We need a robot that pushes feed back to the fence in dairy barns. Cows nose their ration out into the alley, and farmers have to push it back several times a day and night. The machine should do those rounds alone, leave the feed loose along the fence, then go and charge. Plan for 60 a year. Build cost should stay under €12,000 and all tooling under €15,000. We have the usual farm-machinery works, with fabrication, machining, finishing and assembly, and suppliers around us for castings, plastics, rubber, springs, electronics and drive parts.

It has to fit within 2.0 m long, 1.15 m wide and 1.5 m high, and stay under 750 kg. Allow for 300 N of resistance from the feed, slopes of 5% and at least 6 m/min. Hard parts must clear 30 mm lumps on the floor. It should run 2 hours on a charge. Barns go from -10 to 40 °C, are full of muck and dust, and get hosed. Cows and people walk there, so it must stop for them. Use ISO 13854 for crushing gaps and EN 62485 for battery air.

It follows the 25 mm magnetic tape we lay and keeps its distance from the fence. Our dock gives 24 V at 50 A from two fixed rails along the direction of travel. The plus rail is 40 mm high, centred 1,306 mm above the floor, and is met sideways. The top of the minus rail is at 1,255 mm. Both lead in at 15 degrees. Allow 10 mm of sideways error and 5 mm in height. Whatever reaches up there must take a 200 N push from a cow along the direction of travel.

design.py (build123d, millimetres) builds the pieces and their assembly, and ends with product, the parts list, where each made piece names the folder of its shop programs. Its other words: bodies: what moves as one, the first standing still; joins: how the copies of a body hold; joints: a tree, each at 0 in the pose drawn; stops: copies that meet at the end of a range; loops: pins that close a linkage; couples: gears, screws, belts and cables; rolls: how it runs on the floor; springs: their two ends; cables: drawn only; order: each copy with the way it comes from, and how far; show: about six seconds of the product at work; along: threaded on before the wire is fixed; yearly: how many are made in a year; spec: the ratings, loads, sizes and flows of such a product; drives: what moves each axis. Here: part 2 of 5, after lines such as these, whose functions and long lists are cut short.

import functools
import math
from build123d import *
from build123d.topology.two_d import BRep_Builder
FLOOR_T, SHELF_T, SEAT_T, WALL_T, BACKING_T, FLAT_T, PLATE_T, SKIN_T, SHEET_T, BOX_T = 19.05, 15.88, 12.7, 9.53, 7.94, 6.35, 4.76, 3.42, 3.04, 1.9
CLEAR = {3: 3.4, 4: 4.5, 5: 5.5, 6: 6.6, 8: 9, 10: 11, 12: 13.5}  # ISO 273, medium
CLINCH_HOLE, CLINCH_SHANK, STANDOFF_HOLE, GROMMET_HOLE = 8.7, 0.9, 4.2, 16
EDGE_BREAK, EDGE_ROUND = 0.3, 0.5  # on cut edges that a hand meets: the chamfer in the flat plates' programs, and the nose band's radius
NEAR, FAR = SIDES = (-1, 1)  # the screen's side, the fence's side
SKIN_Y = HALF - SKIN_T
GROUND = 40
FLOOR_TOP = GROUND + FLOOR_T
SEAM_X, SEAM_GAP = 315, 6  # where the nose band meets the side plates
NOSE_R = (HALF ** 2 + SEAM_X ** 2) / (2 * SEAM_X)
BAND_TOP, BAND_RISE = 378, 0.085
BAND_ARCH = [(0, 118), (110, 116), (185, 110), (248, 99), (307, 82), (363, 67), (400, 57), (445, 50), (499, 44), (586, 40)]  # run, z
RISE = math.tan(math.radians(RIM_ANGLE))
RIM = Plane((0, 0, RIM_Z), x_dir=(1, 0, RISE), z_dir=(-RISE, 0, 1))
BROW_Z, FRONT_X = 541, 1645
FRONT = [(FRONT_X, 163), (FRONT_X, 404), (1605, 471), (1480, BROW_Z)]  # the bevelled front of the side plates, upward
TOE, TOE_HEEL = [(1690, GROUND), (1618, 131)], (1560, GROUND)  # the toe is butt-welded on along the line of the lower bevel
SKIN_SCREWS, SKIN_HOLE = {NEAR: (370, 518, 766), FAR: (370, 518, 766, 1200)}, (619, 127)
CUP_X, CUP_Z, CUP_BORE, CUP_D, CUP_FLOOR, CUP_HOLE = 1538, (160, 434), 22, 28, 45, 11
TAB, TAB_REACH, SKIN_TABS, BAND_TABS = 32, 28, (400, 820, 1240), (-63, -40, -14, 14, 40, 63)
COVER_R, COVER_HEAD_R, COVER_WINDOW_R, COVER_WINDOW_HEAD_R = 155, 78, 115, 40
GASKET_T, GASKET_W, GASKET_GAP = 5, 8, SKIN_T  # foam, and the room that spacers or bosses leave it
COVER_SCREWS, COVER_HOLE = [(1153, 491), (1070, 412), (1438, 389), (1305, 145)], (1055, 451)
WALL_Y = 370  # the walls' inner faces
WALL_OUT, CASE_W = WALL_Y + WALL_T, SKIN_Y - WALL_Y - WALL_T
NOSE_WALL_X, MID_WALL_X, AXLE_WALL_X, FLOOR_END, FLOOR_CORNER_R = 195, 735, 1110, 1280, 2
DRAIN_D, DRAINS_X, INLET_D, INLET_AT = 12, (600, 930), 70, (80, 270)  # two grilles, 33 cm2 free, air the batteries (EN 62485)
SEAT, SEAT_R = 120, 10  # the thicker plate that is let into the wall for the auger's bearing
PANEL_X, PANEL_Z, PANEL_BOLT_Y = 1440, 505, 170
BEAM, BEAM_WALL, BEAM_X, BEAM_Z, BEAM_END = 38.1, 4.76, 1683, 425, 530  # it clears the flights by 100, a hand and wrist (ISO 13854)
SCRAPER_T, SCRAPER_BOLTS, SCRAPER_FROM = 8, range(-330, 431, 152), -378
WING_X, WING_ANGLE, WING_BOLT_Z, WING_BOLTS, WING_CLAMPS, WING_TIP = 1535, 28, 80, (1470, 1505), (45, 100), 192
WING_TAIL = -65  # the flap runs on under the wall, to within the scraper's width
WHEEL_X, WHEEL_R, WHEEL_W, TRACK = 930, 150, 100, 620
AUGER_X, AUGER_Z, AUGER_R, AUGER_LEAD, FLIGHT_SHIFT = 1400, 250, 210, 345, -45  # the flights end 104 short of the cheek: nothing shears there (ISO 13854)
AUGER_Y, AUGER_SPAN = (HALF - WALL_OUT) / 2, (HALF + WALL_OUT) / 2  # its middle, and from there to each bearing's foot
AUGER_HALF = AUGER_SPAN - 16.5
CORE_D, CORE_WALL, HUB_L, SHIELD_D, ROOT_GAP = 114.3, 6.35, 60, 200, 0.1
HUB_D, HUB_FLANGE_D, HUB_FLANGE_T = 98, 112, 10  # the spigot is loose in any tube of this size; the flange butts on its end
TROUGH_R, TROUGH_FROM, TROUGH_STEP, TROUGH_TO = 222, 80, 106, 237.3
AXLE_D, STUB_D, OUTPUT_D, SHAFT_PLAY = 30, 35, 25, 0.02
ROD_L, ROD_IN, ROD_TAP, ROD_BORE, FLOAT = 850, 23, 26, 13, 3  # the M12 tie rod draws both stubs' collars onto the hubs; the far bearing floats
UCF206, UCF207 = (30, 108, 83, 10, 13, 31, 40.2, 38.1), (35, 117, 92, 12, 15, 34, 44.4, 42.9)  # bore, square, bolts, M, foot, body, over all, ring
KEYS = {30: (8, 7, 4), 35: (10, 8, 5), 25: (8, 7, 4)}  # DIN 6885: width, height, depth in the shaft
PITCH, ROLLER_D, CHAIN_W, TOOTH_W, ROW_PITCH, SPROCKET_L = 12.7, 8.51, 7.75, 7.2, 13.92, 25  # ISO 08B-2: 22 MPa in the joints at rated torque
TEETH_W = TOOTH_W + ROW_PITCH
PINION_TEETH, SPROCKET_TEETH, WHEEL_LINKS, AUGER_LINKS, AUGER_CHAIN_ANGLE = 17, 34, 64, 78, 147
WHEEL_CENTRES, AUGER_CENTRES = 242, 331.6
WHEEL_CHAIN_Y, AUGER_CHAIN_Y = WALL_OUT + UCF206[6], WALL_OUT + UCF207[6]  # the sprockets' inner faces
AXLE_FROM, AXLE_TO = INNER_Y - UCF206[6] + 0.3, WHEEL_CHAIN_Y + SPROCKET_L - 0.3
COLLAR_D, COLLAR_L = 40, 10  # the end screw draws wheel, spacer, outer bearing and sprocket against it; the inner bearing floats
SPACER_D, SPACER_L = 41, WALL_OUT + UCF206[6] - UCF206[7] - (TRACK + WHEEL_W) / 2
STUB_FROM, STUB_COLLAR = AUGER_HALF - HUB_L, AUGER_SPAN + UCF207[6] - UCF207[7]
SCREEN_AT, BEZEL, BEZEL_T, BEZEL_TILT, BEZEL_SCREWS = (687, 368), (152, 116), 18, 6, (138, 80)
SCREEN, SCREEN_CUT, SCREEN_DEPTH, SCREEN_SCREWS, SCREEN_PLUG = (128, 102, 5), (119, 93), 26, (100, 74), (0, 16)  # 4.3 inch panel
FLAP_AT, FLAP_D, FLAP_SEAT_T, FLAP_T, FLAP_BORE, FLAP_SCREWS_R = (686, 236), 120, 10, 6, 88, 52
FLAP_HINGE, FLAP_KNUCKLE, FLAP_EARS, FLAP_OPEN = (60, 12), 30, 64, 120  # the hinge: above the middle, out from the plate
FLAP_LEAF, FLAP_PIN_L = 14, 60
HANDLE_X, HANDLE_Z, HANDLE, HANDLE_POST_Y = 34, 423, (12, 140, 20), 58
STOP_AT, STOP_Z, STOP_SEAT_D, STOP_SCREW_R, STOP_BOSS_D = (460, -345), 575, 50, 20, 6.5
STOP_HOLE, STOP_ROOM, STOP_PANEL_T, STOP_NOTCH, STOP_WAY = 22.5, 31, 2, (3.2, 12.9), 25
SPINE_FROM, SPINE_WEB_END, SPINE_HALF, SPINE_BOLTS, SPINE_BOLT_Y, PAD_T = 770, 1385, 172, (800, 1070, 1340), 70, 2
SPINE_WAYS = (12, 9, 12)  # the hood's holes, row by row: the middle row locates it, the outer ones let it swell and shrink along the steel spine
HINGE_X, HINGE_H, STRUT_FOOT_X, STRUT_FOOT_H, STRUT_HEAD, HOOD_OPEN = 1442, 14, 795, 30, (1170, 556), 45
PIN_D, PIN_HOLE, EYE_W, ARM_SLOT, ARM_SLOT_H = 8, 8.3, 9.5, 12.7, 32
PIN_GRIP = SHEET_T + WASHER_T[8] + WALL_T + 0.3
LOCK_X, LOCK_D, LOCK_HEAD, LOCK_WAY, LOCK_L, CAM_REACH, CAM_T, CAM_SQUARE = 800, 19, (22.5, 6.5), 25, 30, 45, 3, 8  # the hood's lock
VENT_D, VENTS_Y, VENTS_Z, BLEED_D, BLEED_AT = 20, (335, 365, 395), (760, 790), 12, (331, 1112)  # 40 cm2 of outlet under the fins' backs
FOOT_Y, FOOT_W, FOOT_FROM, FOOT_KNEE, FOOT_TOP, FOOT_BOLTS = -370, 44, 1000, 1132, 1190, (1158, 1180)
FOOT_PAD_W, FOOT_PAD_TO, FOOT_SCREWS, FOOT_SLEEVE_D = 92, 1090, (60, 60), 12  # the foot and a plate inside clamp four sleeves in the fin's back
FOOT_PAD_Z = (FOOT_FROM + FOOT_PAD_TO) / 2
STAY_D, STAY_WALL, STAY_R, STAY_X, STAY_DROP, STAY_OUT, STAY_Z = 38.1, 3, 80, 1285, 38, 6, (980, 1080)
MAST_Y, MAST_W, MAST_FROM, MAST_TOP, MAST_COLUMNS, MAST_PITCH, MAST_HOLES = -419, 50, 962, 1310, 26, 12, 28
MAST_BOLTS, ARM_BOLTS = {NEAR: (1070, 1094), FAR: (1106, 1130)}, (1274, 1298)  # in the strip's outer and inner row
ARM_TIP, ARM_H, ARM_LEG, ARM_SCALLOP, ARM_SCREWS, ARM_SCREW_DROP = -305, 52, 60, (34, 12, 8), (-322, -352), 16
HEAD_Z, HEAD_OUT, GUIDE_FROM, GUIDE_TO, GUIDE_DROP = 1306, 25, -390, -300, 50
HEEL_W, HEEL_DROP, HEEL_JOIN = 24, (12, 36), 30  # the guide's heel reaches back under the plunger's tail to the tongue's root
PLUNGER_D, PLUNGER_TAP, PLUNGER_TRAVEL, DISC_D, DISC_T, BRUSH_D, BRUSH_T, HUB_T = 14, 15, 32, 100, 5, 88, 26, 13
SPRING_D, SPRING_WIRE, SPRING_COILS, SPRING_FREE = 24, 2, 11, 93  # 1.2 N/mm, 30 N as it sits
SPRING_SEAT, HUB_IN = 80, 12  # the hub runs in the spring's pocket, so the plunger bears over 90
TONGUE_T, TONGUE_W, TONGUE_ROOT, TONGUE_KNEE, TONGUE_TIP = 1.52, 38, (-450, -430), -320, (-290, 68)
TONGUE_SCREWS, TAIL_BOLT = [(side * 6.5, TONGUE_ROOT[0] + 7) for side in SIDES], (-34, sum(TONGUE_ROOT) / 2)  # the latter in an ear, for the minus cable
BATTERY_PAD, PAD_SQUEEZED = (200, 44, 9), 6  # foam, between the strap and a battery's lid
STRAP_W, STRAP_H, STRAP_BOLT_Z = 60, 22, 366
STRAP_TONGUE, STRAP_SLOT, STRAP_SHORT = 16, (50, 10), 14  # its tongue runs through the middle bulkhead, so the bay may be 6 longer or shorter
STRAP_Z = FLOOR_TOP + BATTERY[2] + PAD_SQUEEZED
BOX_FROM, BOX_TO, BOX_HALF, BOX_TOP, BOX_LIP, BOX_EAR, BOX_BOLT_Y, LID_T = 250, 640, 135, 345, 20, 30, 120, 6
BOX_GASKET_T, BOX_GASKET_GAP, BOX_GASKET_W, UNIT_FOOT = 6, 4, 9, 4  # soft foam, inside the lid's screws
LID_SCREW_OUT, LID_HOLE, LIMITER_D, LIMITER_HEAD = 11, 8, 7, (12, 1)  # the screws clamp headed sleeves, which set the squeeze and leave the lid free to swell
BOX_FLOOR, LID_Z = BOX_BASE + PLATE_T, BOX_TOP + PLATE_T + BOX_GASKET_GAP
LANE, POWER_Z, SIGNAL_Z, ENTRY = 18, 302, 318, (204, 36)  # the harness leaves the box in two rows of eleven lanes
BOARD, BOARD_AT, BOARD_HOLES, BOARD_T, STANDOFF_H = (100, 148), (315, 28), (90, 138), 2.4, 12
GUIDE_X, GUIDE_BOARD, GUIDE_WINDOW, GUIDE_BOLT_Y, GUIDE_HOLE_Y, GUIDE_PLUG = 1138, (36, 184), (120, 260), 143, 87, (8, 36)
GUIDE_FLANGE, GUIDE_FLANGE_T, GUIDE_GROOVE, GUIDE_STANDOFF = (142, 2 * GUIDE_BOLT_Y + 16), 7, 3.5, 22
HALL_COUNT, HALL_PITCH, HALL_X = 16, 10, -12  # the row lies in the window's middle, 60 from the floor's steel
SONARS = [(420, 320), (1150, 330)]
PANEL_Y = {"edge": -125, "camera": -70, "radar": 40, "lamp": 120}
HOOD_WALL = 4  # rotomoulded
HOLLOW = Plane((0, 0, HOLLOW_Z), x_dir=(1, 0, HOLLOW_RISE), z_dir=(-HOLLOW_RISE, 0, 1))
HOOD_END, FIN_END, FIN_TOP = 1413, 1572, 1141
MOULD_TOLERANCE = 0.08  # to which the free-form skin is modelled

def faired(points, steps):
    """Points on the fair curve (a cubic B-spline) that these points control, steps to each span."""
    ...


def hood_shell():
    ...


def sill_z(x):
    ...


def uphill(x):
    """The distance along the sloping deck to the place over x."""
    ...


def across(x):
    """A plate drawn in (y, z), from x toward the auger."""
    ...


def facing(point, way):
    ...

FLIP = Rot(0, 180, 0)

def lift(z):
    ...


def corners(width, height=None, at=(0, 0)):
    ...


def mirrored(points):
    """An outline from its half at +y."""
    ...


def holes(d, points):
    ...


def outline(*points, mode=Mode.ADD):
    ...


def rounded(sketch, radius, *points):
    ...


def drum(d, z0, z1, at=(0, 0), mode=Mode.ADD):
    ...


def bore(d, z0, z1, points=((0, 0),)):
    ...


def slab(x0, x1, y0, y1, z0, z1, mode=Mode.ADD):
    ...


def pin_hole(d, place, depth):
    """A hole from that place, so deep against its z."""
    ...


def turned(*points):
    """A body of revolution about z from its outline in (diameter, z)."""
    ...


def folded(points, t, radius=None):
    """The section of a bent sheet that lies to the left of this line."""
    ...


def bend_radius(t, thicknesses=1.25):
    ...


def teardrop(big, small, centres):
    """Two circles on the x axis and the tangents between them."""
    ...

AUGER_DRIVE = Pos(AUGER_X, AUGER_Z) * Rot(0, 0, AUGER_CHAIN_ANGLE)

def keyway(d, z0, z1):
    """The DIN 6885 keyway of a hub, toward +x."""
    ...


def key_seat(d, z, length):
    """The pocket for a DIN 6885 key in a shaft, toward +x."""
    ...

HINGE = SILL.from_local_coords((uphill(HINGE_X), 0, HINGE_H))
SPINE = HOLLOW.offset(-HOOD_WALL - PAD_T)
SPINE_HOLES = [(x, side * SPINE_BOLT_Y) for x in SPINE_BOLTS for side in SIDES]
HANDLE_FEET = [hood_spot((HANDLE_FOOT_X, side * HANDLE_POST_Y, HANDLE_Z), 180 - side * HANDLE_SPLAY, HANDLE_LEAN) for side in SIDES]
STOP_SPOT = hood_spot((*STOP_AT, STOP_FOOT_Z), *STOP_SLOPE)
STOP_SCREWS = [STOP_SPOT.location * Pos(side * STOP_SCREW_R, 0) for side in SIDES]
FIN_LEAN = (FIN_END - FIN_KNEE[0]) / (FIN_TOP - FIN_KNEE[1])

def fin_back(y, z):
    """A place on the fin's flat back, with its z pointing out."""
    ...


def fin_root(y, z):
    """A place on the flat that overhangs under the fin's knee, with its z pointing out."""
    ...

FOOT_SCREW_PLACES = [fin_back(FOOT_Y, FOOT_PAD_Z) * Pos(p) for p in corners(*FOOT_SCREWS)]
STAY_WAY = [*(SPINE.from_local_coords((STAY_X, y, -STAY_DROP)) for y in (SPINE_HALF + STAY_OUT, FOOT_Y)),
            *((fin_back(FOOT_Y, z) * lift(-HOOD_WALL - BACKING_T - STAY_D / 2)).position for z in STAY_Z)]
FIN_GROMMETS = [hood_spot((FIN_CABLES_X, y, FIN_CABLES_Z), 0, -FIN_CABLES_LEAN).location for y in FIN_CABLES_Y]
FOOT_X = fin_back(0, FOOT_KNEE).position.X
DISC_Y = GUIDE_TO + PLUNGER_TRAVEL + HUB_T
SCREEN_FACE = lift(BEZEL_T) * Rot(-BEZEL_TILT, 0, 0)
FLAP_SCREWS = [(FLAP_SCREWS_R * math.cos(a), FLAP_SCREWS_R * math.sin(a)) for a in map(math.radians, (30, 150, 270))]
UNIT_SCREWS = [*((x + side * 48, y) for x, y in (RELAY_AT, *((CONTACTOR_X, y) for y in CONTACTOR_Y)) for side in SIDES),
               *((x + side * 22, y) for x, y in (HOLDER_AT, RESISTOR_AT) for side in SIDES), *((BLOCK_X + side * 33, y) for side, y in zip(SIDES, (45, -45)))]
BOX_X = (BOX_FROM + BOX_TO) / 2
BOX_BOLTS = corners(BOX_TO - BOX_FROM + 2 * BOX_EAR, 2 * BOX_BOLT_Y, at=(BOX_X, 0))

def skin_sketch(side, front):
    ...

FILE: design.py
def make_near_side_plate():
    with BuildPart() as plate:
        with BuildSketch() as side:
            add(skin_sketch(NEAR, [TOE_HEEL, TOE[1], *FRONT, ((BROW_Z - sill_z(0)) / RISE, BROW_Z)]))
            rounded(side, 12, *FRONT[1:])
            holes(CUP_BORE, [(CUP_X, z) for z in CUP_Z])
            add(AUGER_DRIVE * teardrop(COVER_WINDOW_R, COVER_WINDOW_HEAD_R, AUGER_CENTRES), mode=Mode.SUBTRACT)
            with Locations(SCREEN_AT):
                RectangleRounded(SCREEN_CUT[0] + 6, SCREEN_CUT[1] + 10, 2, mode=Mode.SUBTRACT)
            holes(CLEAR[4], [*corners(*BEZEL_SCREWS, at=SCREEN_AT), *((FLAP_AT[0] + x, FLAP_AT[1] + y) for x, y in FLAP_SCREWS)])
            holes(FLAP_BORE, [FLAP_AT])
            holes(CLINCH_HOLE, COVER_SCREWS)
            holes(CLEAR[8], [SKIN_HOLE])
        extrude(amount=SKIN_T)
    return plate.part


def make_toe_plate():
    with BuildPart() as toe:
        with BuildSketch() as side:
            outline(TOE_HEEL, *TOE)
            rounded(side, 2, TOE[0])
        extrude(amount=SKIN_T)
    return toe.part


def make_far_side_plate():
    """Covers the trough's end down to the auger's axis. Under that the feed leaves."""
    end = AUGER_X - SEAT / 2 - 3
    with BuildPart() as plate:
        with BuildSketch() as side:
            add(skin_sketch(FAR, [(FLOOR_END, GROUND), (FLOOR_END, AUGER_Z), (end, AUGER_Z), (end, sill_z(end))]))
            with BuildSketch(mode=Mode.SUBTRACT), Locations((AUGER_X, AUGER_Z)):
                Circle(TROUGH_R)
                Rectangle(2 * TROUGH_R, TROUGH_R, align=(Align.CENTER, Align.MAX), mode=Mode.INTERSECT)
            rounded(side, SEAT_R, (end, AUGER_Z), (AUGER_X - TROUGH_R, AUGER_Z))
            holes(30.5, SONARS)
        extrude(amount=SKIN_T)
    return plate.part


BAND_HALF = NOSE_R * math.acos(1 - (SEAM_X - SEAM_GAP) / NOSE_R)  # its run from the tip to an end


def band_edges():
    """The nose band unrolled: points (run, z) of its lower and of its upper edge."""
    arch = [(run * BAND_HALF / BAND_ARCH[-1][0], z) for run, z in BAND_ARCH]
    lower = faired([Vector(run, z) for run, z in [*((-run, z) for run, z in arch[:0:-1]), *arch]], 2)
    return [(p.X, p.Y) for p in lower], [(p.X, BAND_TOP + BAND_RISE * NOSE_R * (1 - math.cos(p.X / NOSE_R))) for p in lower]


def make_nose_band():
    lower = band_edges()[0]
    at = lambda run, z, r: (NOSE_R - r * math.cos(run / NOSE_R), r * math.sin(run / NOSE_R), z)
    with BuildPart() as band:
        with BuildSketch():
            with BuildLine():
                arcs = [ThreePointArc(*[at(run, 0, r)[:2] for run in (-BAND_HALF, 0, BAND_HALF)]) for r in (NOSE_R, NOSE_R - SHEET_T)]
                Line(arcs[0] @ 0, arcs[1] @ 0)
                Line(arcs[0] @ 1, arcs[1] @ 1)
            make_face()
        extrude(amount=BAND_TOP + 40)
        split(bisect_by=Plane((0, 0, BAND_TOP), z_dir=(-BAND_RISE, 0, 1)), keep=Keep.BOTTOM)
        arch = [(-BAND_HALF - 30, GROUND - 1), *lower, (BAND_HALF + 30, GROUND - 1)]
        rails = [Edge.make_spline([at(run, z, r) for run, z in arch]) for r in (NOSE_R + 5, NOSE_R - 8)]
        split(bisect_by=Face.make_surface_from_curves(*rails), keep=Keep.BOTH)
        add(band.solids().sort_by(Axis.Z)[-1], mode=Mode.REPLACE)
        fillet(band.faces().sort_by(SortBy.AREA)[-2:].edges(), EDGE_ROUND)
    return band.part


def make_tab():
    with BuildPart() as tab:
        with BuildSketch() as plan:
            outline(*mirrored([(-12, TAB / 2), (TAB_REACH, TAB / 2)]))
            rounded(plan, 6, (-12, TAB / 2), (-12, -TAB / 2))
            holes(6, [(0, 0)])
        extrude(amount=-FLAT_T)
    return tab.part


def make_cup():
    with BuildPart() as cup:
        turned((CUP_HOLE, 0), (CUP_D - 2, 0), (CUP_D, 1), (CUP_D, CASE_W), (CUP_BORE, CASE_W), (CUP_BORE, CUP_FLOOR), (CUP_HOLE, CUP_FLOOR))
    return cup.part


def make_drive_cover():
    with BuildPart() as cover:
        with BuildSketch():
            add(AUGER_DRIVE * teardrop(COVER_R, COVER_HEAD_R, AUGER_CENTRES))
            outline((1000, sill_z(1000) - 3), (1300, sill_z(1300) - 3), (1300, 600), (1000, 600), mode=Mode.SUBTRACT)
            holes(CLEAR[6], [*COVER_SCREWS, COVER_HOLE])
        extrude(amount=SHEET_T)
    return cover.part


def make_cover_spacer():
    with BuildPart() as spacer:
        with BuildSketch():
            Circle(6.8)
            holes(CLEAR[6], [(0, 0)])
        extrude(amount=GASKET_GAP)
    return spacer.part


def make_cover_gasket():
    """Runs round the window, inside all of the cover's holes."""
    with BuildPart() as gasket:
        with BuildSketch():
            add(AUGER_DRIVE * teardrop(COVER_WINDOW_R + GASKET_W, COVER_WINDOW_HEAD_R + GASKET_W, AUGER_CENTRES))
            add(AUGER_DRIVE * teardrop(COVER_WINDOW_R, COVER_WINDOW_HEAD_R, AUGER_CENTRES), mode=Mode.SUBTRACT)
        extrude(amount=GASKET_T)
    return gasket.part


def make_screen_bezel():
    seat = SCREEN_FACE * lift(-SCREEN[2])
    with BuildPart() as bezel:
        with BuildSketch():
            RectangleRounded(*BEZEL, 6)
        extrude(amount=2 * BEZEL_T)
        split(bisect_by=Plane(SCREEN_FACE), keep=Keep.BOTTOM)
        fillet(bezel.faces().sort_by(Axis.Z)[-1].edges(), 3)
        with BuildSketch(Plane(seat)):  # the cup behind the screen
            RectangleRounded(SCREEN_CUT[0] + 4, SCREEN_CUT[1] + 4, 2)
        extrude(amount=-SCREEN_DEPTH - 3)
        with BuildSketch(Plane(seat)):
            RectangleRounded(SCREEN[0] + 1, SCREEN[1] + 1, 3)
        extrude(amount=SCREEN[2] + 1, mode=Mode.SUBTRACT)
        with BuildSketch(Plane(seat)):
            Rectangle(*SCREEN_CUT)
        extrude(amount=-SCREEN_DEPTH, mode=Mode.SUBTRACT)
        with BuildSketch(Plane(seat)):
            RectangleRounded(80, 56, 8)
            with Locations(*corners(*SCREEN_SCREWS)):
                Circle(CLEAR[4] / 2)
        extrude(amount=-SCREEN_DEPTH - 3, mode=Mode.SUBTRACT)
        bore(2.8, 0, 11, corners(*BEZEL_SCREWS))
    return bezel.part


FLAP_PIN = Plane((0, *FLAP_HINGE), x_dir=(0, 1, 0), z_dir=(1, 0, 0))


def make_flap_seat():
    with BuildPart() as seat:
        turned((FLAP_BORE, 0), (FLAP_D, 0), (FLAP_D, FLAP_SEAT_T), (FLAP_BORE, FLAP_SEAT_T))
        with BuildSketch(FLAP_PIN):
            Circle(6)
            outline((-6, 0), (6, 0), (6, -FLAP_HINGE[1]), (-6, -FLAP_HINGE[1]))
        extrude(amount=FLAP_EARS / 2, both=True)
        slab(-FLAP_KNUCKLE / 2 - 0.4, FLAP_KNUCKLE / 2 + 0.4, FLAP_HINGE[0] - 7, FLAP_HINGE[0] + 7, FLAP_HINGE[1] - 7, 30, Mode.SUBTRACT)
        pin_hole(3.9, FLAP_PIN.location * lift(FLAP_EARS), 2 * FLAP_EARS)
        bore(2.8, 0, FLAP_SEAT_T - 1.5, FLAP_SCREWS)
    return seat.part


def make_round_flap():
    with BuildPart() as flap:
        drum(FLAP_D, FLAP_SEAT_T, FLAP_SEAT_T + FLAP_T)
        fillet(flap.edges().sort_by(Axis.Z)[-1], 3)
        slab(-FLAP_EARS / 2 - 0.5, FLAP_EARS / 2 + 0.5, FLAP_HINGE[0] - 7, FLAP_D, 0, 30, Mode.SUBTRACT)
        with BuildSketch(FLAP_PIN):
            Circle(6)
            outline((0, 6), (-18, 6), (-20, 3), (-20, -1), (0, -1))
        extrude(amount=FLAP_KNUCKLE / 2, both=True)
        with BuildSketch(Plane.XY.offset(FLAP_SEAT_T + 1)), Locations((0, FLAP_HINGE[0] - 9 - FLAP_LEAF / 2)):  # the hinge's leaf
            RectangleRounded(FLAP_EARS - 4, FLAP_LEAF, 2)
        extrude(amount=FLAP_T + 1)
        pin_hole(4.4, FLAP_PIN.location * lift(FLAP_EARS), 2 * FLAP_EARS)
    return flap.part


def make_sensor_panel():
    with BuildPart() as panel:
        with BuildSketch():
            RectangleRounded(2 * PANEL_BOLT_Y + 24, 56, 6)
            holes(CLEAR[6], [(side * PANEL_BOLT_Y, 0) for side in SIDES])
            holes(30.5, [(PANEL_Y[name], 0) for name in ("lamp", "camera")])
            holes(GROMMET_HOLE, [(PANEL_Y[name], 0) for name in ("edge", "radar")])
        extrude(amount=SHEET_T)
    return panel.part


# ---- Rubber at the floor
def make_scraper():
    with BuildPart() as scraper:
        with BuildSketch():
            outline((SCRAPER_FROM, 2), (SKIN_Y - 2, 2), (SKIN_Y - 2, FLOOR_TOP), (2 - WALL_Y, FLOOR_TOP), (2 - WALL_Y, GROUND - 1), (SCRAPER_FROM, GROUND - 1))
            holes(CLEAR[6], [(y, GROUND + FLOOR_T / 2) for y in SCRAPER_BOLTS])
        extrude(amount=SCRAPER_T)
    return scraper.part


def clamp_bar(places, width):
    with BuildPart() as bar:
        with BuildSketch():
            with Locations(((places[0] + places[-1]) / 2, 0)):
                RectangleRounded(places[-1] - places[0] + 40, width, 3)
            holes(CLEAR[6], [(p, 0) for p in places])
        extrude(amount=SHEET_T)
    return bar.part


def make_scraper_bar():
    return clamp_bar(SCRAPER_BOLTS, 19)


def make_wing_bar():
    return clamp_bar(WING_CLAMPS, 30)


def make_wing_holder():
    reach = WING_CLAMPS[-1] + 20
    with BuildPart() as holder:
        turn = math.radians(WING_ANGLE)
        extrude(folded([(reach * math.cos(turn), -reach * math.sin(turn)), (0, 0), (WING_BOLTS[0] - 16 - WING_X, 0)], FLAT_T), amount=24, both=True)
        for x in WING_BOLTS:
            pin_hole(CLEAR[8], facing((x - WING_X, 0, 0), (0, 1, 0)), FLAT_T)
        for s in WING_CLAMPS:
            pin_hole(6, Rot(0, 0, -WING_ANGLE) * facing((s, 0, 0), (0, 1, 0)), FLAT_T)
    return holder.part


def make_floor_flap():
    with BuildPart() as flap:
        with BuildSketch():
            outline((WING_TAIL, 2), (WING_TIP, 2), (WING_CLAMPS[-1] + 48, GROUND + 2), (WING_CLAMPS[-1] + 20, WING_BOLT_Z + 20), (20, WING_BOLT_Z + 20), (20, GROUND - 1), (WING_TAIL, GROUND - 1))
            with Locations(*[(s, WING_BOLT_Z + 4) for s in WING_CLAMPS]):  # slots, to follow the wear
                SlotCenterToCenter(8, CLEAR[6], rotation=90, mode=Mode.SUBTRACT)
        extrude(amount=SCRAPER_T)
    return flap.part


# ---- Axles and auger. z runs outward from the robot's middle, and from the auger's
WHEEL_KEY, SPROCKET_KEY, HUB_KEY = 70, 24, 45
SPROCKET_SEAT = SPROCKET_L + KEYS[AXLE_D][0]  # runs out at the shaft's end, so that a square-ended key bears along the whole hub
END_TAP = 20  # the depth of the M8 threads in the shafts' ends


def axle_outline():
    d, wheel = AXLE_D - SHAFT_PLAY, (TRACK - WHEEL_W) / 2
    return [(0, AXLE_FROM), (d - 2, AXLE_FROM), (d, AXLE_FROM + 1), (d, wheel - COLLAR_L), (COLLAR_D, wheel - COLLAR_L), (COLLAR_D, wheel), (d, wheel), (d, AXLE_TO - 1), (d - 2, AXLE_TO), (0, AXLE_TO)]


def make_axle():
    with BuildPart() as axle:
        turned(*axle_outline())
        bore(8, AXLE_TO - END_TAP, AXLE_TO)
        key_seat(AXLE_D, TRACK / 2, WHEEL_KEY)
        key_seat(AXLE_D, WHEEL_CHAIN_Y + SPROCKET_L / 2, SPROCKET_SEAT)
    return axle.part


def make_axle_spacer():
    with BuildPart() as spacer:
        turned((AXLE_D + 1.2, 0), (SPACER_D - 1, 0), (SPACER_D, 0.5), (SPACER_D, SPACER_L - 0.5), (SPACER_D - 1, SPACER_L),
               (AXLE_D + 1.2, SPACER_L), (AXLE_D + 0.2, SPACER_L - 0.5), (AXLE_D + 0.2, 0.5))
    return spacer.part


def make_end_washer():
    with BuildPart() as washer:
        with BuildSketch():
            Circle(21)
            holes(CLEAR[8], [(0, 0)])
        extrude(amount=PLATE_T)
    return washer.part


def stub_outline(collar, end):
    """An auger stub in (diameter, z): its seat in the hub, the collar, the bearing's seat, and its own end."""
    d = STUB_D - SHAFT_PLAY
    return [(0, STUB_FROM), (d - 2, STUB_FROM), (d, STUB_FROM + 1), (d, AUGER_HALF), (44, AUGER_HALF), (44, collar), (d, collar), *end, (0, end[-1][1])]


SPROCKET_FROM = AUGER_SPAN + UCF207[6]
DRIVE_STUB_TO, TAIL_STUB_TO = SPROCKET_FROM + SPROCKET_L - 0.3, SPROCKET_FROM - 0.3
TAIL_STUB = stub_outline(STUB_COLLAR - FLOAT, [(STUB_D - SHAFT_PLAY, TAIL_STUB_TO - 1), (STUB_D - SHAFT_PLAY - 2, TAIL_STUB_TO)])
DRIVE_STUB = stub_outline(STUB_COLLAR, [*TAIL_STUB[-3:-1], (AXLE_D - SHAFT_PLAY, TAIL_STUB_TO), (AXLE_D - SHAFT_PLAY, DRIVE_STUB_TO - 1), (AXLE_D - SHAFT_PLAY - 2, DRIVE_STUB_TO)])


def make_drive_stub():
    with BuildPart() as stub:
        turned(*DRIVE_STUB)
        bore(12, STUB_FROM, STUB_FROM + ROD_TAP)
        bore(8, DRIVE_STUB_TO - END_TAP, DRIVE_STUB_TO)
        key_seat(STUB_D, STUB_FROM + HUB_L / 2, HUB_KEY)
        key_seat(AXLE_D, SPROCKET_FROM + SPROCKET_L / 2, SPROCKET_SEAT)
    return stub.part


def make_tail_stub():
    with BuildPart() as stub:
        turned(*TAIL_STUB)
        bore(ROD_BORE, STUB_FROM, TAIL_STUB_TO)
        key_seat(STUB_D, STUB_FROM + HUB_L / 2, HUB_KEY)
    return stub.part


CORE_HALF, HUB_NECK = AUGER_HALF - HUB_FLANGE_T, HUB_L - HUB_FLANGE_T


def make_auger_tube():
    with BuildPart() as tube:
        with BuildSketch():
            Circle(CORE_D / 2)
            holes(CORE_D - 2 * CORE_WALL, [(0, 0)])
        extrude(amount=CORE_HALF, both=True)
    return tube.part


def make_auger_hub():
    """Both hubs are welded in on one ground arbor, after the flights."""
    with BuildPart() as hub:
        turned((STUB_D + 2, 0), (HUB_D - 2, 0), (HUB_D, 1), (HUB_D, HUB_NECK), (HUB_FLANGE_D, HUB_NECK), (HUB_FLANGE_D, HUB_L - 1), (HUB_FLANGE_D - 2, HUB_L),
               (STUB_D + 2, HUB_L), (STUB_D + 0.02, HUB_L - 1), (STUB_D + 0.02, 1))
        keyway(STUB_D, 0, HUB_L)
    return hub.part


def make_shield_disc():
    with BuildPart() as disc:
        with BuildSketch():
            Circle(SHIELD_D / 2)
            holes(HUB_FLANGE_D + 0.2, [(0, 0)])
        extrude(amount=SHEET_T)
    return disc.part


FLIGHT_BORE = CORE_D / 2 + 0.1


def flight_section(r0, r1, low=-1, high=1):
    """Across a flight, in the plane through the axis. Toward the tube the sheet stands steeper, and is cut wider."""
    radii = [r0 + (r1 - r0) * (k / 6) ** 2 for k in range(7)]
    half = lambda r: SKIN_T / 2 * math.hypot(1, AUGER_LEAD / (2 * math.pi * r))
    with BuildSketch(Plane.XZ, mode=Mode.PRIVATE) as section:
        with BuildLine():
            a, b = (Spline(*[(r, math.copysign(half(r), k) if abs(k) == 1 else k) for r in radii]) for k in (low, high))
            Line(a @ 0, b @ 0)
            Line(a @ 1, b @ 1)
        make_face()
    return section.sketch


def make_flight():
    """Half a turn of a right-hand flight, less the gap of its butt welds."""
    with BuildPart() as flight:
        sweep(flight_section(FLIGHT_BORE, AUGER_R), Edge.make_helix(AUGER_LEAD, AUGER_LEAD / 2, FLIGHT_BORE), is_frenet=True)
        split(bisect_by=Plane.ZX.offset(ROOT_GAP / 2))
    return flight.part


# ---- Hood and what it carries
def make_hood():
    """It stands on its rim, with the nose tip at the origin."""
    with BuildPart() as hood:
        add(RIM.to_local_coords(hood_shell()))
        with BuildPart(mode=Mode.SUBTRACT):
            with Locations(*[(uphill(HOOD_END), side * (SPINE_HALF - SHEET_T / 2)) for side in SIDES]):
                Box(80, ARM_SLOT, 2 * ARM_SLOT_H)  # for the hinge arms
            for d, place in hood_holes():
                with Locations(place * lift(-HOOD_WALL / 2)):
                    Cylinder(d / 2, 3 * HOOD_WALL)
    for corner in hood.part.vertices():
        BRep_Builder().UpdateVertex(corner.wrapped, MOULD_TOLERANCE)
    return hood.part


def hood_holes():
    ways = dict(zip(SPINE_BOLTS, SPINE_WAYS))
    places = [*((ways[x], HOLLOW.location * Pos(x, y)) for x, y in SPINE_HOLES), *((CLEAR[5], foot.location) for foot in HANDLE_FEET),
              (STOP_WAY, STOP_SPOT.location), *((CLEAR[4], place) for place in STOP_SCREWS), (LOCK_WAY, HOLLOW.location * Pos(LOCK_X, 0)),
              *((FOOT_SLEEVE_D + 0.2, place) for place in FOOT_SCREW_PLACES), *((GROMMET_HOLE, place) for place in FIN_GROMMETS),
              *((VENT_D, fin_root(side * y, z)) for side in SIDES for y in VENTS_Y for z in VENTS_Z), *((BLEED_D, fin_back(side * BLEED_AT[0], BLEED_AT[1])) for side in SIDES)]
    return [(d, RIM.location.inverse() * place) for d, place in places]

def make_hood_spine():
    local = lambda p: tuple(SPINE.to_local_coords(p))[::2]
    hinge, strut = local(HINGE), local((STRUT_HEAD[0], 0, STRUT_HEAD[1]))
    with BuildPart() as spine:
        section = folded([(SPINE_HALF, -90), (SPINE_HALF, 0), (-SPINE_HALF, 0), (-SPINE_HALF, -90)], SHEET_T, bend_radius(SHEET_T, 1.9))
        extrude(Plane.YZ.offset(SPINE_FROM) * section, amount=hinge[0] + 20 - SPINE_FROM)
        with BuildSketch(Plane.XZ) as side:
            outline((SPINE_FROM, 1), (SPINE_WEB_END, 1), (SPINE_WEB_END, -20), (SPINE_WEB_END + 18, -42), (hinge[0], hinge[1] + 11),
                    (hinge[0], hinge[1] - 11), (strut[0], strut[1] - 16), (SPINE_FROM, -28))
            with Locations(hinge):
                Circle(11)
            holes(PIN_HOLE, [hinge, strut])
            holes(STAY_D + 0.3, [(STAY_X, -STAY_DROP)])
        extrude(amount=SPINE_HALF + 1, both=True, mode=Mode.INTERSECT)
        with BuildSketch():
            with Locations((SPINE_BOLTS[0] + 135, 0)):
                RectangleRounded(210, 260, 30)
            with Locations((SPINE_BOLTS[1] + 135, 0)):
                RectangleRounded(210, 220, 30)
            with Locations(*SPINE_HOLES):
                Circle(CLINCH_HOLE / 2)
            with Locations((LOCK_X, 0)):
                Circle(LOCK_D / 2 + 0.15)
        extrude(amount=-SHEET_T, mode=Mode.SUBTRACT)
    return spine.part


PIN = [(0, 2.5), (11, 2.5), (12, 2), (12, 0), (PIN_D - 0.05, 0), (PIN_D - 0.05, -PIN_GRIP), (6, -PIN_GRIP), (6, -PIN_GRIP - 0.75),
       (PIN_D - 0.05, -PIN_GRIP - 0.75), (PIN_D - 0.05, -PIN_GRIP - 2.5), (PIN_D - 1.05, -PIN_GRIP - 3), (0, -PIN_GRIP - 3)]


def make_pivot_pin():
    with BuildPart() as pin:
        turned(*PIN)
    return pin.part


def make_handle():
    home = Pos(-HANDLE_X, 0, -HANDLE_Z)
    with BuildPart() as handle:
        with Locations((HANDLE[0] / 2, 0, 0)):
            Box(*HANDLE)
        fillet(handle.edges(), 3)
        for foot in HANDLE_FEET:
            with BuildSketch(Plane(home * foot.location * lift(PAD_T))):
                RectangleRounded(17, HANDLE[2] - 4, 3)
            extrude(amount=foot.origin.X - HANDLE_X - HANDLE[0] / 2 - PAD_T)
        for foot in HANDLE_FEET:
            pin_hole(3.3, home * foot.location * lift(PAD_T) * FLIP, 14)
    return handle.part


def make_stop_seat():
    """A wedge that stands the stop button upright on the hood's slope."""
    home = Pos(-STOP_AT[0], -STOP_AT[1], -STOP_Z)
    with BuildPart() as seat:
        drum(STOP_SEAT_D, -45, 0)
        split(bisect_by=Plane(home * STOP_SPOT.location * lift(GASKET_GAP)), keep=Keep.TOP)
        with BuildSketch(*[Plane(home * place) for place in STOP_SCREWS]):  # bosses, which land on the hood
            Circle(STOP_BOSS_D / 2)
        extrude(amount=GASKET_GAP)
        bore(STOP_HOLE, -45, 0)  # IEC 60947-5-1, 22 mm
        slab(0, STOP_NOTCH[1], -STOP_NOTCH[0] / 2, STOP_NOTCH[0] / 2, -STOP_PANEL_T, 0, Mode.SUBTRACT)  # against turning
        bore(STOP_ROOM, -45, -STOP_PANEL_T)
        for place in STOP_SCREWS:
            pin_hole(2.8, home * place * FLIP, 11)
    return seat.part


def make_stop_gasket():
    with BuildPart() as gasket:
        with BuildSketch():
            Circle(STOP_SEAT_D / 2 + 1)
            holes(STOP_ROOM + 4, [(0, 0)])
            SlotCenterToCenter(2 * STOP_SCREW_R, STOP_BOSS_D + 0.2, mode=Mode.SUBTRACT)
        extrude(amount=GASKET_T)
    return gasket.part


# ---- Mast and charging head
def make_mast_foot():
    with BuildPart() as foot:
        low = FOOT_FROM - FOOT_KNEE
        on_fin = lambda z: Pos(-FOOT_X, 0, -FOOT_KNEE) * fin_back(0, z)
        section = folded([(0, FOOT_TOP - FOOT_KNEE), (0, 0), (low * FIN_LEAN, low)], FLAT_T, bend_radius(FLAT_T, 2.3))
        extrude(Plane.XZ * section, amount=FOOT_W / 2, both=True)
        fillet(foot.edges().filter_by(Axis.X).group_by(Axis.Z)[-1], 6)
        with BuildSketch(Plane(on_fin(FOOT_PAD_Z))):
            RectangleRounded(FOOT_PAD_W, math.hypot(1, FIN_LEAN) * (FOOT_PAD_TO - FOOT_FROM), 10)
        extrude(amount=FLAT_T)
        for z in FOOT_BOLTS:
            pin_hole(CLEAR[8], facing((0, 0, z - FOOT_KNEE), (-1, 0, 0)), FLAT_T)
        for p in corners(*FOOT_SCREWS):
            pin_hole(CLEAR[6], on_fin(FOOT_PAD_Z) * Pos(*p, FLAT_T), FLAT_T)
    return foot.part


def make_mast_stay():
    with BuildPart() as stay:
        with BuildLine() as way:
            FilletPolyline(*STAY_WAY, radius=STAY_R)
        with BuildSketch(Plane(STAY_WAY[0], z_dir=(0, -1, 0))):
            Circle(STAY_D / 2)
            holes(STAY_D - 2 * STAY_WALL, [(0, 0)])
        sweep(path=way.wire())
    return stay.part


def make_fin_plate():
    with BuildPart() as plate:
        with BuildSketch():
            RectangleRounded(FOOT_PAD_W, FOOT_PAD_TO - FOOT_FROM, 10)
            holes(6, corners(*FOOT_SCREWS))
        extrude(amount=BACKING_T)
    return plate.part


BRACKET_HOLES = [(MAST_Y + side * MAST_COLUMNS / 2, z) for side in SIDES for z in MAST_BOLTS[side]]


def make_mast_bracket():
    inner, outer, edge = FOOT_Y + FOOT_W / 2, FOOT_Y - FOOT_W / 2, MAST_Y - MAST_W / 2
    low, step, high = MAST_BOLTS[NEAR][0] - 10, MAST_BOLTS[NEAR][1] + 10, MAST_BOLTS[FAR][1] + 10
    points = [(inner, low), (inner, FOOT_TOP), (outer, FOOT_TOP), (outer, high), (MAST_Y, high), (MAST_Y, step), (edge, step), (edge, low)]
    with BuildPart() as bracket:
        with BuildSketch() as face:
            outline(*points)
            rounded(face, 6, *points)
            holes(CLEAR[8], [(FOOT_Y, z) for z in FOOT_BOLTS])
            holes(CLEAR[6], BRACKET_HOLES)
        extrude(amount=FLAT_T)
    return bracket.part


def make_mast_strip():
    with BuildPart() as strip:
        with BuildSketch():
            with Locations((MAST_Y, (MAST_FROM + MAST_TOP) / 2)):
                RectangleRounded(MAST_W, MAST_TOP - MAST_FROM, 3)
            with Locations((MAST_Y, ARM_BOLTS[1] - MAST_PITCH * (MAST_HOLES - 1) / 2)):
                with GridLocations(MAST_COLUMNS, MAST_PITCH, 2, MAST_HOLES):
                    Circle(CLEAR[6] / 2, mode=Mode.SUBTRACT)
        extrude(amount=FLAT_T)
    return strip.part


ARM_HOLES = corners(MAST_COLUMNS, ARM_BOLTS[1] - ARM_BOLTS[0], at=(MAST_Y, sum(ARM_BOLTS) / 2))


def make_head_arm():
    corner, low = MAST_Y - MAST_W / 2 - 13, MAST_TOP - ARM_H
    with BuildPart() as arm:
        extrude(lift(low) * folded([(0, ARM_TIP), (0, corner), (ARM_LEG, corner)], PLATE_T, bend_radius(PLATE_T, 1.88)), amount=ARM_H)
        fillet(arm.edges().filter_by(Axis.Y).group_by(Axis.X)[-1], 12)
        at, r, deep = ARM_SCALLOP
        for z in (MAST_TOP + r - deep, low - r + deep):  # the scallops in the leg's edges
            pin_hole(2 * r, facing((at, corner, z), (0, -1, 0)), PLATE_T)
        with BuildSketch(Plane.YZ):  # the arm narrows toward the head
            outline((ARM_TIP, low), (ARM_TIP, low + 10), (MAST_Y + MAST_W / 2, low))
        extrude(amount=PLATE_T, mode=Mode.SUBTRACT)
        for y, z in ARM_HOLES:
            pin_hole(CLEAR[6], across(PLATE_T) * Pos(y, z), PLATE_T)
        for y in ARM_SCREWS:
            pin_hole(CLEAR[4], across(PLATE_T) * Pos(y, HEAD_Z - ARM_SCREW_DROP), PLATE_T)
    return arm.part


SIDE_VIEW = Plane((0, 0, 0), x_dir=(0, 0, 1), z_dir=(-1, 0, 0))  # of the head: along the plunger, and up


def make_plunger_guide():
    with BuildPart() as guide:
        with BuildSketch(Plane.XY.offset(GUIDE_FROM)):
            Circle(16)
            outline((0, 4), (HEAD_OUT, 4), (HEAD_OUT, -ARM_SCREW_DROP - 7), (0, -ARM_SCREW_DROP - 7))
        extrude(amount=GUIDE_TO - GUIDE_FROM)
        (back, root), (top, low), joined = TONGUE_ROOT, HEEL_DROP, GUIDE_FROM + HEEL_JOIN
        with BuildSketch(SIDE_VIEW) as heel:
            outline((back, -top), (GUIDE_FROM, -top), (GUIDE_FROM, 0), (joined + low, 0), (joined, -low), (root + 8, -low), (root, -GUIDE_DROP), (back, -GUIDE_DROP))
            rounded(heel, 8, (root + 8, -low))
        extrude(amount=HEEL_W / 2, both=True)
        bore(PLUNGER_D + 0.4, GUIDE_FROM, GUIDE_TO)
        bore(SPRING_D + 1, GUIDE_TO - SPRING_SEAT, GUIDE_TO)
        for y in ARM_SCREWS:
            pin_hole(3.3, facing((HEAD_OUT, -ARM_SCREW_DROP, y), (1, 0, 0)), 12)
        for x, y in TONGUE_SCREWS:
            pin_hole(3.3, facing((x, -GUIDE_DROP, y), (0, -1, 0)), 19)
    return guide.part


PLUNGER_FROM, PLUNGER_TO = GUIDE_FROM - 14, DISC_Y + DISC_T
PLUNGER = [(0, PLUNGER_FROM), (PLUNGER_D - 1, PLUNGER_FROM), (PLUNGER_D, PLUNGER_FROM + 0.5), (PLUNGER_D, GUIDE_FROM - 1.35), (12, GUIDE_FROM - 1.35),
           (12, GUIDE_FROM), (PLUNGER_D, GUIDE_FROM), (PLUNGER_D, PLUNGER_TO - 0.5), (PLUNGER_D - 1, PLUNGER_TO), (0, PLUNGER_TO)]


def make_plunger():
    with BuildPart() as plunger:
        turned(*PLUNGER)
        bore(8, PLUNGER_TO - PLUNGER_TAP, PLUNGER_TO)
        bore(8, PLUNGER_FROM, PLUNGER_FROM + PLUNGER_TAP)
    return plunger.part


HUB_SPIGOT, SPRING_L = PLUNGER_TRAVEL + HUB_IN, SPRING_SEAT - HUB_IN
PLUNGER_HUB = [(PLUNGER_D + 0.2, -HUB_SPIGOT), (SPRING_D - 0.4, -HUB_SPIGOT), (SPRING_D + 0.6, 0.5 - HUB_SPIGOT), (SPRING_D + 0.6, 0),
               (30, 0), (31, 0.5), (34, HUB_T - 4), (34, HUB_T), (PLUNGER_D + 0.2, HUB_T)]


def make_plunger_hub():
    with BuildPart() as hub:
        turned(*PLUNGER_HUB)
    return hub.part


def make_collector_disc():
    """An insulating rim behind the brush: it keeps the dock's minus rail from the plus pole."""
    with BuildPart() as disc:
        with BuildSketch():
            Circle(DISC_D / 2)
            holes(PLUNGER_D + 0.3, [(0, 0)])
        extrude(amount=DISC_T)
    return disc.part


def make_plunger_spring():
    with BuildPart() as spring:
        drum(SPRING_D, 0, SPRING_L)
        bore(SPRING_D - 2 * SPRING_WIRE, 0, SPRING_L)
    return spring.part


def make_contact_tongue():
    """The minus contact: a leaf of spring-hard strip, 140 long and 1.3 N/mm. It presses with 10 to 45 N, at 430 MPa at most."""
    back, root = TONGUE_ROOT
    with BuildPart() as tongue:
        section = folded([(TONGUE_TIP[0], -TONGUE_TIP[1]), (TONGUE_KNEE, -GUIDE_DROP), (back, -GUIDE_DROP)], TONGUE_T, 4)
        extrude(SIDE_VIEW * section, amount=TONGUE_W / 2, both=True)
        fillet([e for e in tongue.edges().filter_by(lambda e: abs(e.length - TONGUE_T) < 0.01) if e.center().Z > TONGUE_TIP[0] - 2], 8)
        with BuildSketch(Plane.XZ.offset(GUIDE_DROP)):
            with Locations(TAIL_BOLT):
                Circle((root - back) / 2)
            outline((TAIL_BOLT[0], back), (0, back), (0, root), (TAIL_BOLT[0], root))
        extrude(amount=TONGUE_T)
        for d, (x, y) in ((CLEAR[8], TAIL_BOLT), *((CLEAR[4], p) for p in TONGUE_SCREWS)):
            pin_hole(d, facing((x, -GUIDE_DROP, y), (0, 1, 0)), TONGUE_T)
    return tongue.part


# ---- Electrics
def make_battery_pad():
    with BuildPart() as pad:
        with BuildSketch():
            RectangleRounded(*BATTERY_PAD[:2], 10)
        extrude(amount=BATTERY_PAD[2])
    return pad.part


def make_battery_strap():
    """A channel over two batteries. Its tongue is hooked into the middle bulkhead; its other end is pressed down, and bolted in its slot."""
    half, up, relief = (MID_WALL_X - NOSE_WALL_X - WALL_T) / 2, STRAP_BOLT_Z - STRAP_Z, bend_radius(SHEET_T) + SHEET_T + 1
    with BuildPart() as strap:
        extrude(Plane.XZ * folded([(-half, up + 16), (-half, 0), (half + STRAP_TONGUE, 0)], SHEET_T), amount=STRAP_W / 2 - relief, both=True)
        fillet(strap.edges().filter_by(Axis.Z).group_by(Axis.X)[-1], 6)
        channel = folded([(-STRAP_W / 2, STRAP_H), (-STRAP_W / 2, 0), (STRAP_W / 2, 0), (STRAP_W / 2, STRAP_H)], SHEET_T)
        extrude(Plane.YZ.offset(relief - half) * channel, amount=2 * half - relief - STRAP_SHORT)
        with BuildSketch(Plane.YZ):
            with Locations((0, up)):
                SlotCenterToCenter(6, CLEAR[8], rotation=90)
        extrude(amount=-half, mode=Mode.SUBTRACT)
    return strap.part


ENTRY_Z, BOX_L = (POWER_Z + SIGNAL_Z) / 2, BOX_TO - BOX_FROM
LID, LID_R = (BOX_L + 2 * BOX_LIP, 2 * (BOX_HALF + BOX_LIP)), 8
LID_HOLES = [(BOX_X + k * (BOX_L / 2 + LID_SCREW_OUT) / 2, row * (BOX_HALF + LID_SCREW_OUT) / 3) for k in range(-2, 3) for row in (-3, -1, 1, 3) if abs(row) == 3 or abs(k) == 2]


def make_box_base():
    """Carries the switchgear, so that the box is wired and tested on the bench and then bolted in by its ears."""
    with BuildPart() as base:
        with BuildSketch():
            with Locations((BOX_X, 0)):
                RectangleRounded(BOX_L + 2 * BOX_EAR + 20, 2 * BOX_HALF + 12, 8)
            holes(CLEAR[6], BOX_BOLTS)
            holes(4, UNIT_SCREWS)
            holes(STANDOFF_HOLE, corners(*BOARD_HOLES, at=BOARD_AT))
        extrude(amount=PLATE_T)
    return base.part


def make_control_box():
    """Three of its walls; base, fourth wall and rim are welded to them all round."""
    with BuildPart() as box:
        walls = folded([(BOX_FROM, BOX_HALF - BOX_T), (BOX_FROM, -BOX_HALF), (BOX_TO, -BOX_HALF), (BOX_TO, BOX_HALF - BOX_T)], BOX_T)
        extrude(lift(BOX_FLOOR) * walls, amount=BOX_TOP - BOX_FLOOR)
        with BuildSketch(Plane.YZ.offset(BOX_TO)):
            with Locations((0, ENTRY_Z)):
                RectangleRounded(*ENTRY, 6)
        extrude(amount=-BOX_T, mode=Mode.SUBTRACT)
    return box.part


def make_box_side():
    with BuildPart() as side:
        slab(BOX_FROM, BOX_TO, BOX_FLOOR, BOX_TOP, 0, BOX_T)
    return side.part


def box_mouth(out=0, mode=Mode.ADD):
    with Locations((BOX_X, 0)):
        RectangleRounded(BOX_L - 8 + 2 * out, 2 * BOX_HALF - 8 + 2 * out, 6 + out, mode=mode)


def make_box_rim():
    with BuildPart() as rim:
        with BuildSketch():
            with Locations((BOX_X, 0)):
                RectangleRounded(*LID, LID_R)
            box_mouth(mode=Mode.SUBTRACT)
            holes(4, LID_HOLES)
        extrude(amount=PLATE_T)
    return rim.part


def make_box_gasket():
    with BuildPart() as gasket:
        with BuildSketch():
            box_mouth(BOX_GASKET_W)
            box_mouth(mode=Mode.SUBTRACT)
        extrude(amount=BOX_GASKET_T)
    return gasket.part


def make_box_lid():
    """Clear plastic: the fuses can be seen, and the board's radio gets out."""
    with BuildPart() as lid:
        with BuildSketch():
            with Locations((BOX_X, 0)):
                RectangleRounded(*LID, LID_R)
            holes(LID_HOLE, LID_HOLES)
        extrude(amount=LID_T)
    return lid.part


def make_control_board():
    with BuildPart() as board:
        with BuildSketch():
            Rectangle(*BOARD)
            holes(3.2, corners(*BOARD_HOLES))
        extrude(amount=BOARD_T)
    return board.part


def make_guide_board():
    with BuildPart() as board:
        with BuildSketch():
            Rectangle(*GUIDE_BOARD)
            holes(3.2, [(0, side * GUIDE_HOLE_Y) for side in SIDES])
        extrude(amount=BOARD_T)
    return board.part


def guide_ring(inside, outside):
    """A band round the floor's window, from and to so far beyond its edge."""
    RectangleRounded(*(size + 2 * outside for size in GUIDE_WINDOW), 10 + outside)
    RectangleRounded(*(size + 2 * inside for size in GUIDE_WINDOW), 10 + inside, mode=Mode.SUBTRACT)


def make_guide_tray():
    """Fills a wide window of the floor, so that no steel draws the tape's field from the Hall elements."""
    top = FLOOR_T + GUIDE_FLANGE_T
    with BuildPart() as tray:
        with BuildSketch():
            RectangleRounded(GUIDE_WINDOW[0] - 1, GUIDE_WINDOW[1] - 1, 10)
        extrude(amount=FLOOR_T)
        with BuildSketch(Plane.XY.offset(FLOOR_T)):
            RectangleRounded(*GUIDE_FLANGE, 10)
        extrude(amount=GUIDE_FLANGE_T)
        with BuildSketch(Plane.XY.offset(2)):
            RectangleRounded(GUIDE_WINDOW[0] - 7, GUIDE_WINDOW[1] - 7, 7)
        extrude(amount=top, mode=Mode.SUBTRACT)
        with BuildSketch(Plane.XY.offset(top)):
            guide_ring(0, 7)
        extrude(amount=-GUIDE_GROOVE, mode=Mode.SUBTRACT)
        bore(CLEAR[5], FLOOR_T, top, [(0, side * GUIDE_BOLT_Y) for side in SIDES])
    return tray.part


def make_guide_gasket():
    with BuildPart() as gasket:
        with BuildSketch():
            guide_ring(1, 6)
        extrude(amount=GASKET_T)
    return gasket.part


def make_guide_lid():
    """The board hangs from it on two standoffs, just clear of the tray's bottom."""
    with BuildPart() as lid:
        with BuildSketch():
            RectangleRounded(*GUIDE_FLANGE, 10)
            holes(CLEAR[5], [(0, side * GUIDE_BOLT_Y) for side in SIDES])
            holes(STANDOFF_HOLE, [(-HALL_X, side * GUIDE_HOLE_Y) for side in SIDES])
            holes(GROMMET_HOLE, [(GUIDE_PLUG[0] - HALL_X, GUIDE_PLUG[1])])
        extrude(amount=SHEET_T)
    return lid.part


# ---- Standard parts
def hexagon(flats, z0, z1, mode=Mode.ADD):
    with BuildSketch(Plane.XY.offset(z0)) as six:
        RegularPolygon(flats / 2, 6, major_radius=False)
    extrude(six.sketch, amount=z1 - z0, mode=mode)


@functools.cache
def cap_screw(d, length):  # ISO 4762
    head, key = {4: (7, 3), 5: (8.5, 4), 8: (13, 6)}[d]
    with BuildPart() as screw:
        turned((0, -length), (d, -length), (d, 0), (head, 0), (head, d), (0, d))
        hexagon(key, d / 2, d, Mode.SUBTRACT)
    return screw.part


@functools.cache
def button_screw(d, length):  # ISO 7380
    head, high, key = {3: (5.7, 1.65, 2), 4: (7.6, 2.2, 2.5), 5: (9.5, 2.75, 3), 6: (10.5, 3.3, 4), 8: (14, 4.4, 5)}[d]
    with BuildPart() as screw:
        with BuildSketch(Plane.XZ):
            with BuildLine():
                Polyline((0.3 * head, high), (0, high), (0, -length), (d / 2, -length), (d / 2, 0), (head / 2, 0))
                ThreePointArc((head / 2, 0), (0.44 * head, 0.58 * high), (0.3 * head, high))
            make_face()
        revolve(axis=Axis.Z)
        hexagon(key, 0.35 * high, high, Mode.SUBTRACT)
    return screw.part


@functools.cache
def hex_bolt(d, length):  # ISO 4017
    flats, high = {6: (10, 4), 8: (13, 5.3), 10: (16, 6.4), 12: (18, 7.5)}[d]
    with BuildPart() as bolt:
        hexagon(flats, 0, high)
        drum(d, -length, 0)
    return bolt.part


@functools.cache
def tapping_screw(d, length):
    head, high = {2.9: (5.5, 2.4), 3.5: (6.6, 2.9), 4.2: (8, 3.5)}[d]
    with BuildPart() as screw:
        turned((0, -length), (d / 2, -length), (d, d / 2 - length), (d, 0), (head, 0), (head, high / 2), (0.7 * head, high), (0, high))
    return screw.part


@functools.cache
def ring(inside, outside, t):
    with BuildPart() as part:
        turned((inside, 0), (outside, 0), (outside, t), (inside, t))
    return part.part


def washer(d):  # ISO 7089
    return ring(*{4: (4.3, 9, 0.8), 6: (6.4, 12, 1.6), 8: (8.4, 16, 1.6), 10: (10.5, 20, 2), 12: (13, 24, 2.5)}[d])


@functools.cache
def nut(d, flats, high, collar=0):
    with BuildPart() as part:
        hexagon(flats, 0, high)
        if collar:
            drum(flats - 1, high, high + collar)
        bore(d, 0, high + collar)
    return part.part


@functools.cache
def clinch_nut(d, body=11, high=4):
    with BuildPart() as part:
        turned((d, -CLINCH_SHANK), (CLINCH_HOLE, -CLINCH_SHANK), (CLINCH_HOLE, 0), (body, 0), (body, high), (d, high))
    return part.part


@functools.cache
def e_clip(groove, outside, t):  # DIN 6799, open toward +x
    with BuildPart() as clip:
        with BuildSketch():
            Circle(outside / 2)
            holes(groove, [(0, 0)])
            outline((0, 0.42 * groove), (outside, 0.7 * groove), (outside, -0.7 * groove), (0, -0.42 * groove), mode=Mode.SUBTRACT)
        extrude(amount=t)
    return clip.part


@functools.cache
def key(d, length, form="A"):  # DIN 6885, as it lies in a shaft of d
    w, h, deep = KEYS[d]
    with BuildPart() as part:
        with BuildSketch(Plane.YZ.offset(d / 2 - deep)):
            if form == "A":
                SlotOverall(length, w, rotation=90)
            else:
                Rectangle(w, length)
        extrude(amount=h)
    return part.part


@functools.cache
def grommet(grip):
    with BuildPart() as part:
        turned((8.4, 1.5), (19, 1.5), (20, 0), (GROMMET_HOLE, 0), (GROMMET_HOLE, -grip), (18, -grip), (15, -grip - 3), (8.4, -grip - 3))
    return part.part


def make_lid_sleeve():
    (head, t), low = LIMITER_HEAD, -LID_T - BOX_GASKET_GAP
    with BuildPart() as sleeve:
        turned((CLEAR[4], low), (LIMITER_D - 0.6, low), (LIMITER_D, low + 0.3), (LIMITER_D, 0), (head, 0), (head, t), (CLEAR[4], t))
    return sleeve.part


def make_hinge_pin():  # ISO 8740
    with BuildPart() as pin:
        drum(4, 0, FLAP_PIN_L)
    return pin.part


def make_tie_rod():  # DIN 976
    with BuildPart() as rod:
        drum(12, -ROD_L, 0)
    return rod.part


def make_tube_cap():
    with BuildPart() as cap:
        with BuildSketch():
            RectangleRounded(BEAM, BEAM, 2 * BEAM_WALL)
        extrude(amount=4)
        with BuildSketch():
            RectangleRounded(BEAM - 2 * BEAM_WALL + 0.04, BEAM - 2 * BEAM_WALL + 0.04, BEAM_WALL)
        extrude(amount=-14)
    return cap.part


def make_air_grille():
    """Keeps mice, and what the castor throws up, out of the battery bays."""
    with BuildPart() as grille:
        skirt, barb, bore, catch = INLET_D - 0.4, INLET_D + 1.2, INLET_D - 3, -WALL_T - 0.1
        turned((0, 2), (INLET_D + 8, 2), (INLET_D + 10, 0), (skirt, 0), (skirt, catch), (barb, catch), (skirt - 1, catch - 3), (bore, catch - 3), (bore, -1), (0, -1))
        with BuildSketch(Plane.XY.offset(-1)):  # slits part the skirt into sprung arms, whose barbs catch behind the bulkhead
            with PolarLocations(INLET_D / 2, 12):
                Rectangle(8, 8)
        extrude(amount=catch - 3, mode=Mode.SUBTRACT)
        with BuildSketch():
            with GridLocations(0, 7, 1, 9):
                Rectangle(INLET_D, 4)
            Circle(INLET_D / 2 - 4, mode=Mode.INTERSECT)
        extrude(amount=2, both=True, mode=Mode.SUBTRACT)
    return grille.part


# ---- Bought drive parts
BALL_ROW = (12, 24)


@functools.cache
def bearing_housing(unit):
    d, square, bolts, m, foot, body = unit[:6]
    with BuildPart() as housing:
        with BuildSketch():
            RectangleRounded(square, square, (square - bolts) / 2)
            holes(m + 2, corners(bolts))
        extrude(amount=foot)
        turned((0, foot), (0.76 * square, foot), (0.7 * square, body - 7), (0.7 * square, body), (0, body))
        bore(d + 14.1, 0, body)
        bore(d + 26.1, BALL_ROW[0] - 0.03, BALL_ROW[1] + 0.03)
    return housing.part


@functools.cache
def bearing_ring(unit):
    d, top, width = unit[0], unit[6], unit[7]
    with BuildPart() as inner:
        turned((d, top - width), (d + 14, top - width), (d + 14, BALL_ROW[0]), (d + 26, BALL_ROW[0]), (d + 26, BALL_ROW[1]), (d + 14, BALL_ROW[1]), (d + 14, top), (d, top))
    return inner.part


def make_bearing_cap():
    """Shuts in the shaft's end on the fence side."""
    seat, rim, top = 0.7 * UCF207[1] - 0.04, UCF207[5] - 6, UCF207[6] + 26
    with BuildPart() as cap:
        turned((seat, rim), (seat + 5, rim), (seat + 5, top - 14), (seat - 20, top), (0, top), (0, top - 2.5), (seat - 22, top - 2.5), (seat, top - 15))
    return cap.part


TYRE_BORE = 240


def make_wheel_centre():
    half = WHEEL_W / 2
    with BuildPart() as centre:
        side = [(AXLE_D, half - 1.5), (AXLE_D + 3, half), (64, half), (70, 6), (TYRE_BORE - 14, 6), (TYRE_BORE - 10, half), (TYRE_BORE, half)]
        turned(*side, *((d, -z) for d, z in side[::-1]))
        keyway(AXLE_D, -half, half)
        chamfer([e for e in centre.edges().filter_by(Axis.X) if abs(e.center().Z) > half - 0.1 and e.center().X > AXLE_D / 2], 1)
    return centre.part


def make_tyre():
    with BuildPart() as tyre:
        drum(2 * WHEEL_R, -WHEEL_W / 2, WHEEL_W / 2)
        fillet(tyre.edges().filter_by(GeomType.CIRCLE), 8)
        bore(TYRE_BORE, -WHEEL_W / 2, WHEEL_W / 2)
        for side in SIDES:  # the tread: two staggered rows of grooves
            with Locations((0, 0, side * (WHEEL_W / 4 + 6))):
                with PolarLocations(WHEEL_R, 20, start_angle=4.5 * side):
                    Box(16, 10, WHEEL_W / 2, mode=Mode.SUBTRACT)
    return tyre.part


def pitch_radius(teeth):
    return PITCH / 2 / math.sin(math.pi / teeth)


@functools.cache
def sprocket(teeth, d, hub, way):
    """With its taper bush, which grips the shaft so that the key cannot hammer."""
    r, seat = pitch_radius(teeth), 0.505 * ROLLER_D
    with BuildPart() as wheel:
        with BuildSketch() as row:
            Circle(r + 2.8)
            with BuildSketch(mode=Mode.PRIVATE) as gap:
                with BuildLine():
                    foot = (-0.42 * seat, 0.91 * seat)
                    ThreePointArc(foot, (-seat, 0), (foot[0], -foot[1]))
                    Polyline(foot, (3, 6.2), (3, -6.2), (foot[0], -foot[1]))
                make_face()
            with PolarLocations(r, teeth):
                add(gap.sketch, mode=Mode.SUBTRACT)
        extrude(amount=TOOTH_W)
        extrude(lift(ROW_PITCH) * row.sketch, amount=TOOTH_W)
        drum(2 * r - 18, 0, TEETH_W)
        drum(hub, *((0, SPROCKET_L) if way > 0 else (TEETH_W - SPROCKET_L, TEETH_W)))
        bore(d, -SPROCKET_L, SPROCKET_L)
        keyway(d, -SPROCKET_L, SPROCKET_L)
    return wheel.part


@functools.cache
def chain(centres, links):
    """A duplex roller chain round a sprocket at the origin and a pinion on +x; its rollers are drawn on the free runs."""
    big, small = pitch_radius(SPROCKET_TEETH), pitch_radius(PINION_TEETH)
    path = teardrop(big, small, centres).face().outer_wire()
    pins = [tuple(path @ (k / links))[:2] for k in range(links)]
    free = [p for p in pins if math.hypot(*p) > big + 8 and math.dist(p, (centres, 0)) > small + 8]
    with BuildPart() as part:
        with BuildSketch(mode=Mode.PRIVATE) as plates:
            add(teardrop(big + 4.3, small + 4.3, centres))
            add(teardrop(big - 4.3, small - 4.3, centres), mode=Mode.SUBTRACT)
            with Locations(*pins):
                Circle(5.9)
        extrude(plates.sketch, amount=(ROW_PITCH - CHAIN_W) / 2, both=True)
        for side in SIDES:
            extrude(lift(side * (ROW_PITCH + CHAIN_W) / 2) * plates.sketch, amount=3.3, dir=(0, 0, side))
        with Locations(*free):
            Cylinder(ROLLER_D / 2, ROW_PITCH + CHAIN_W)
    return part.part
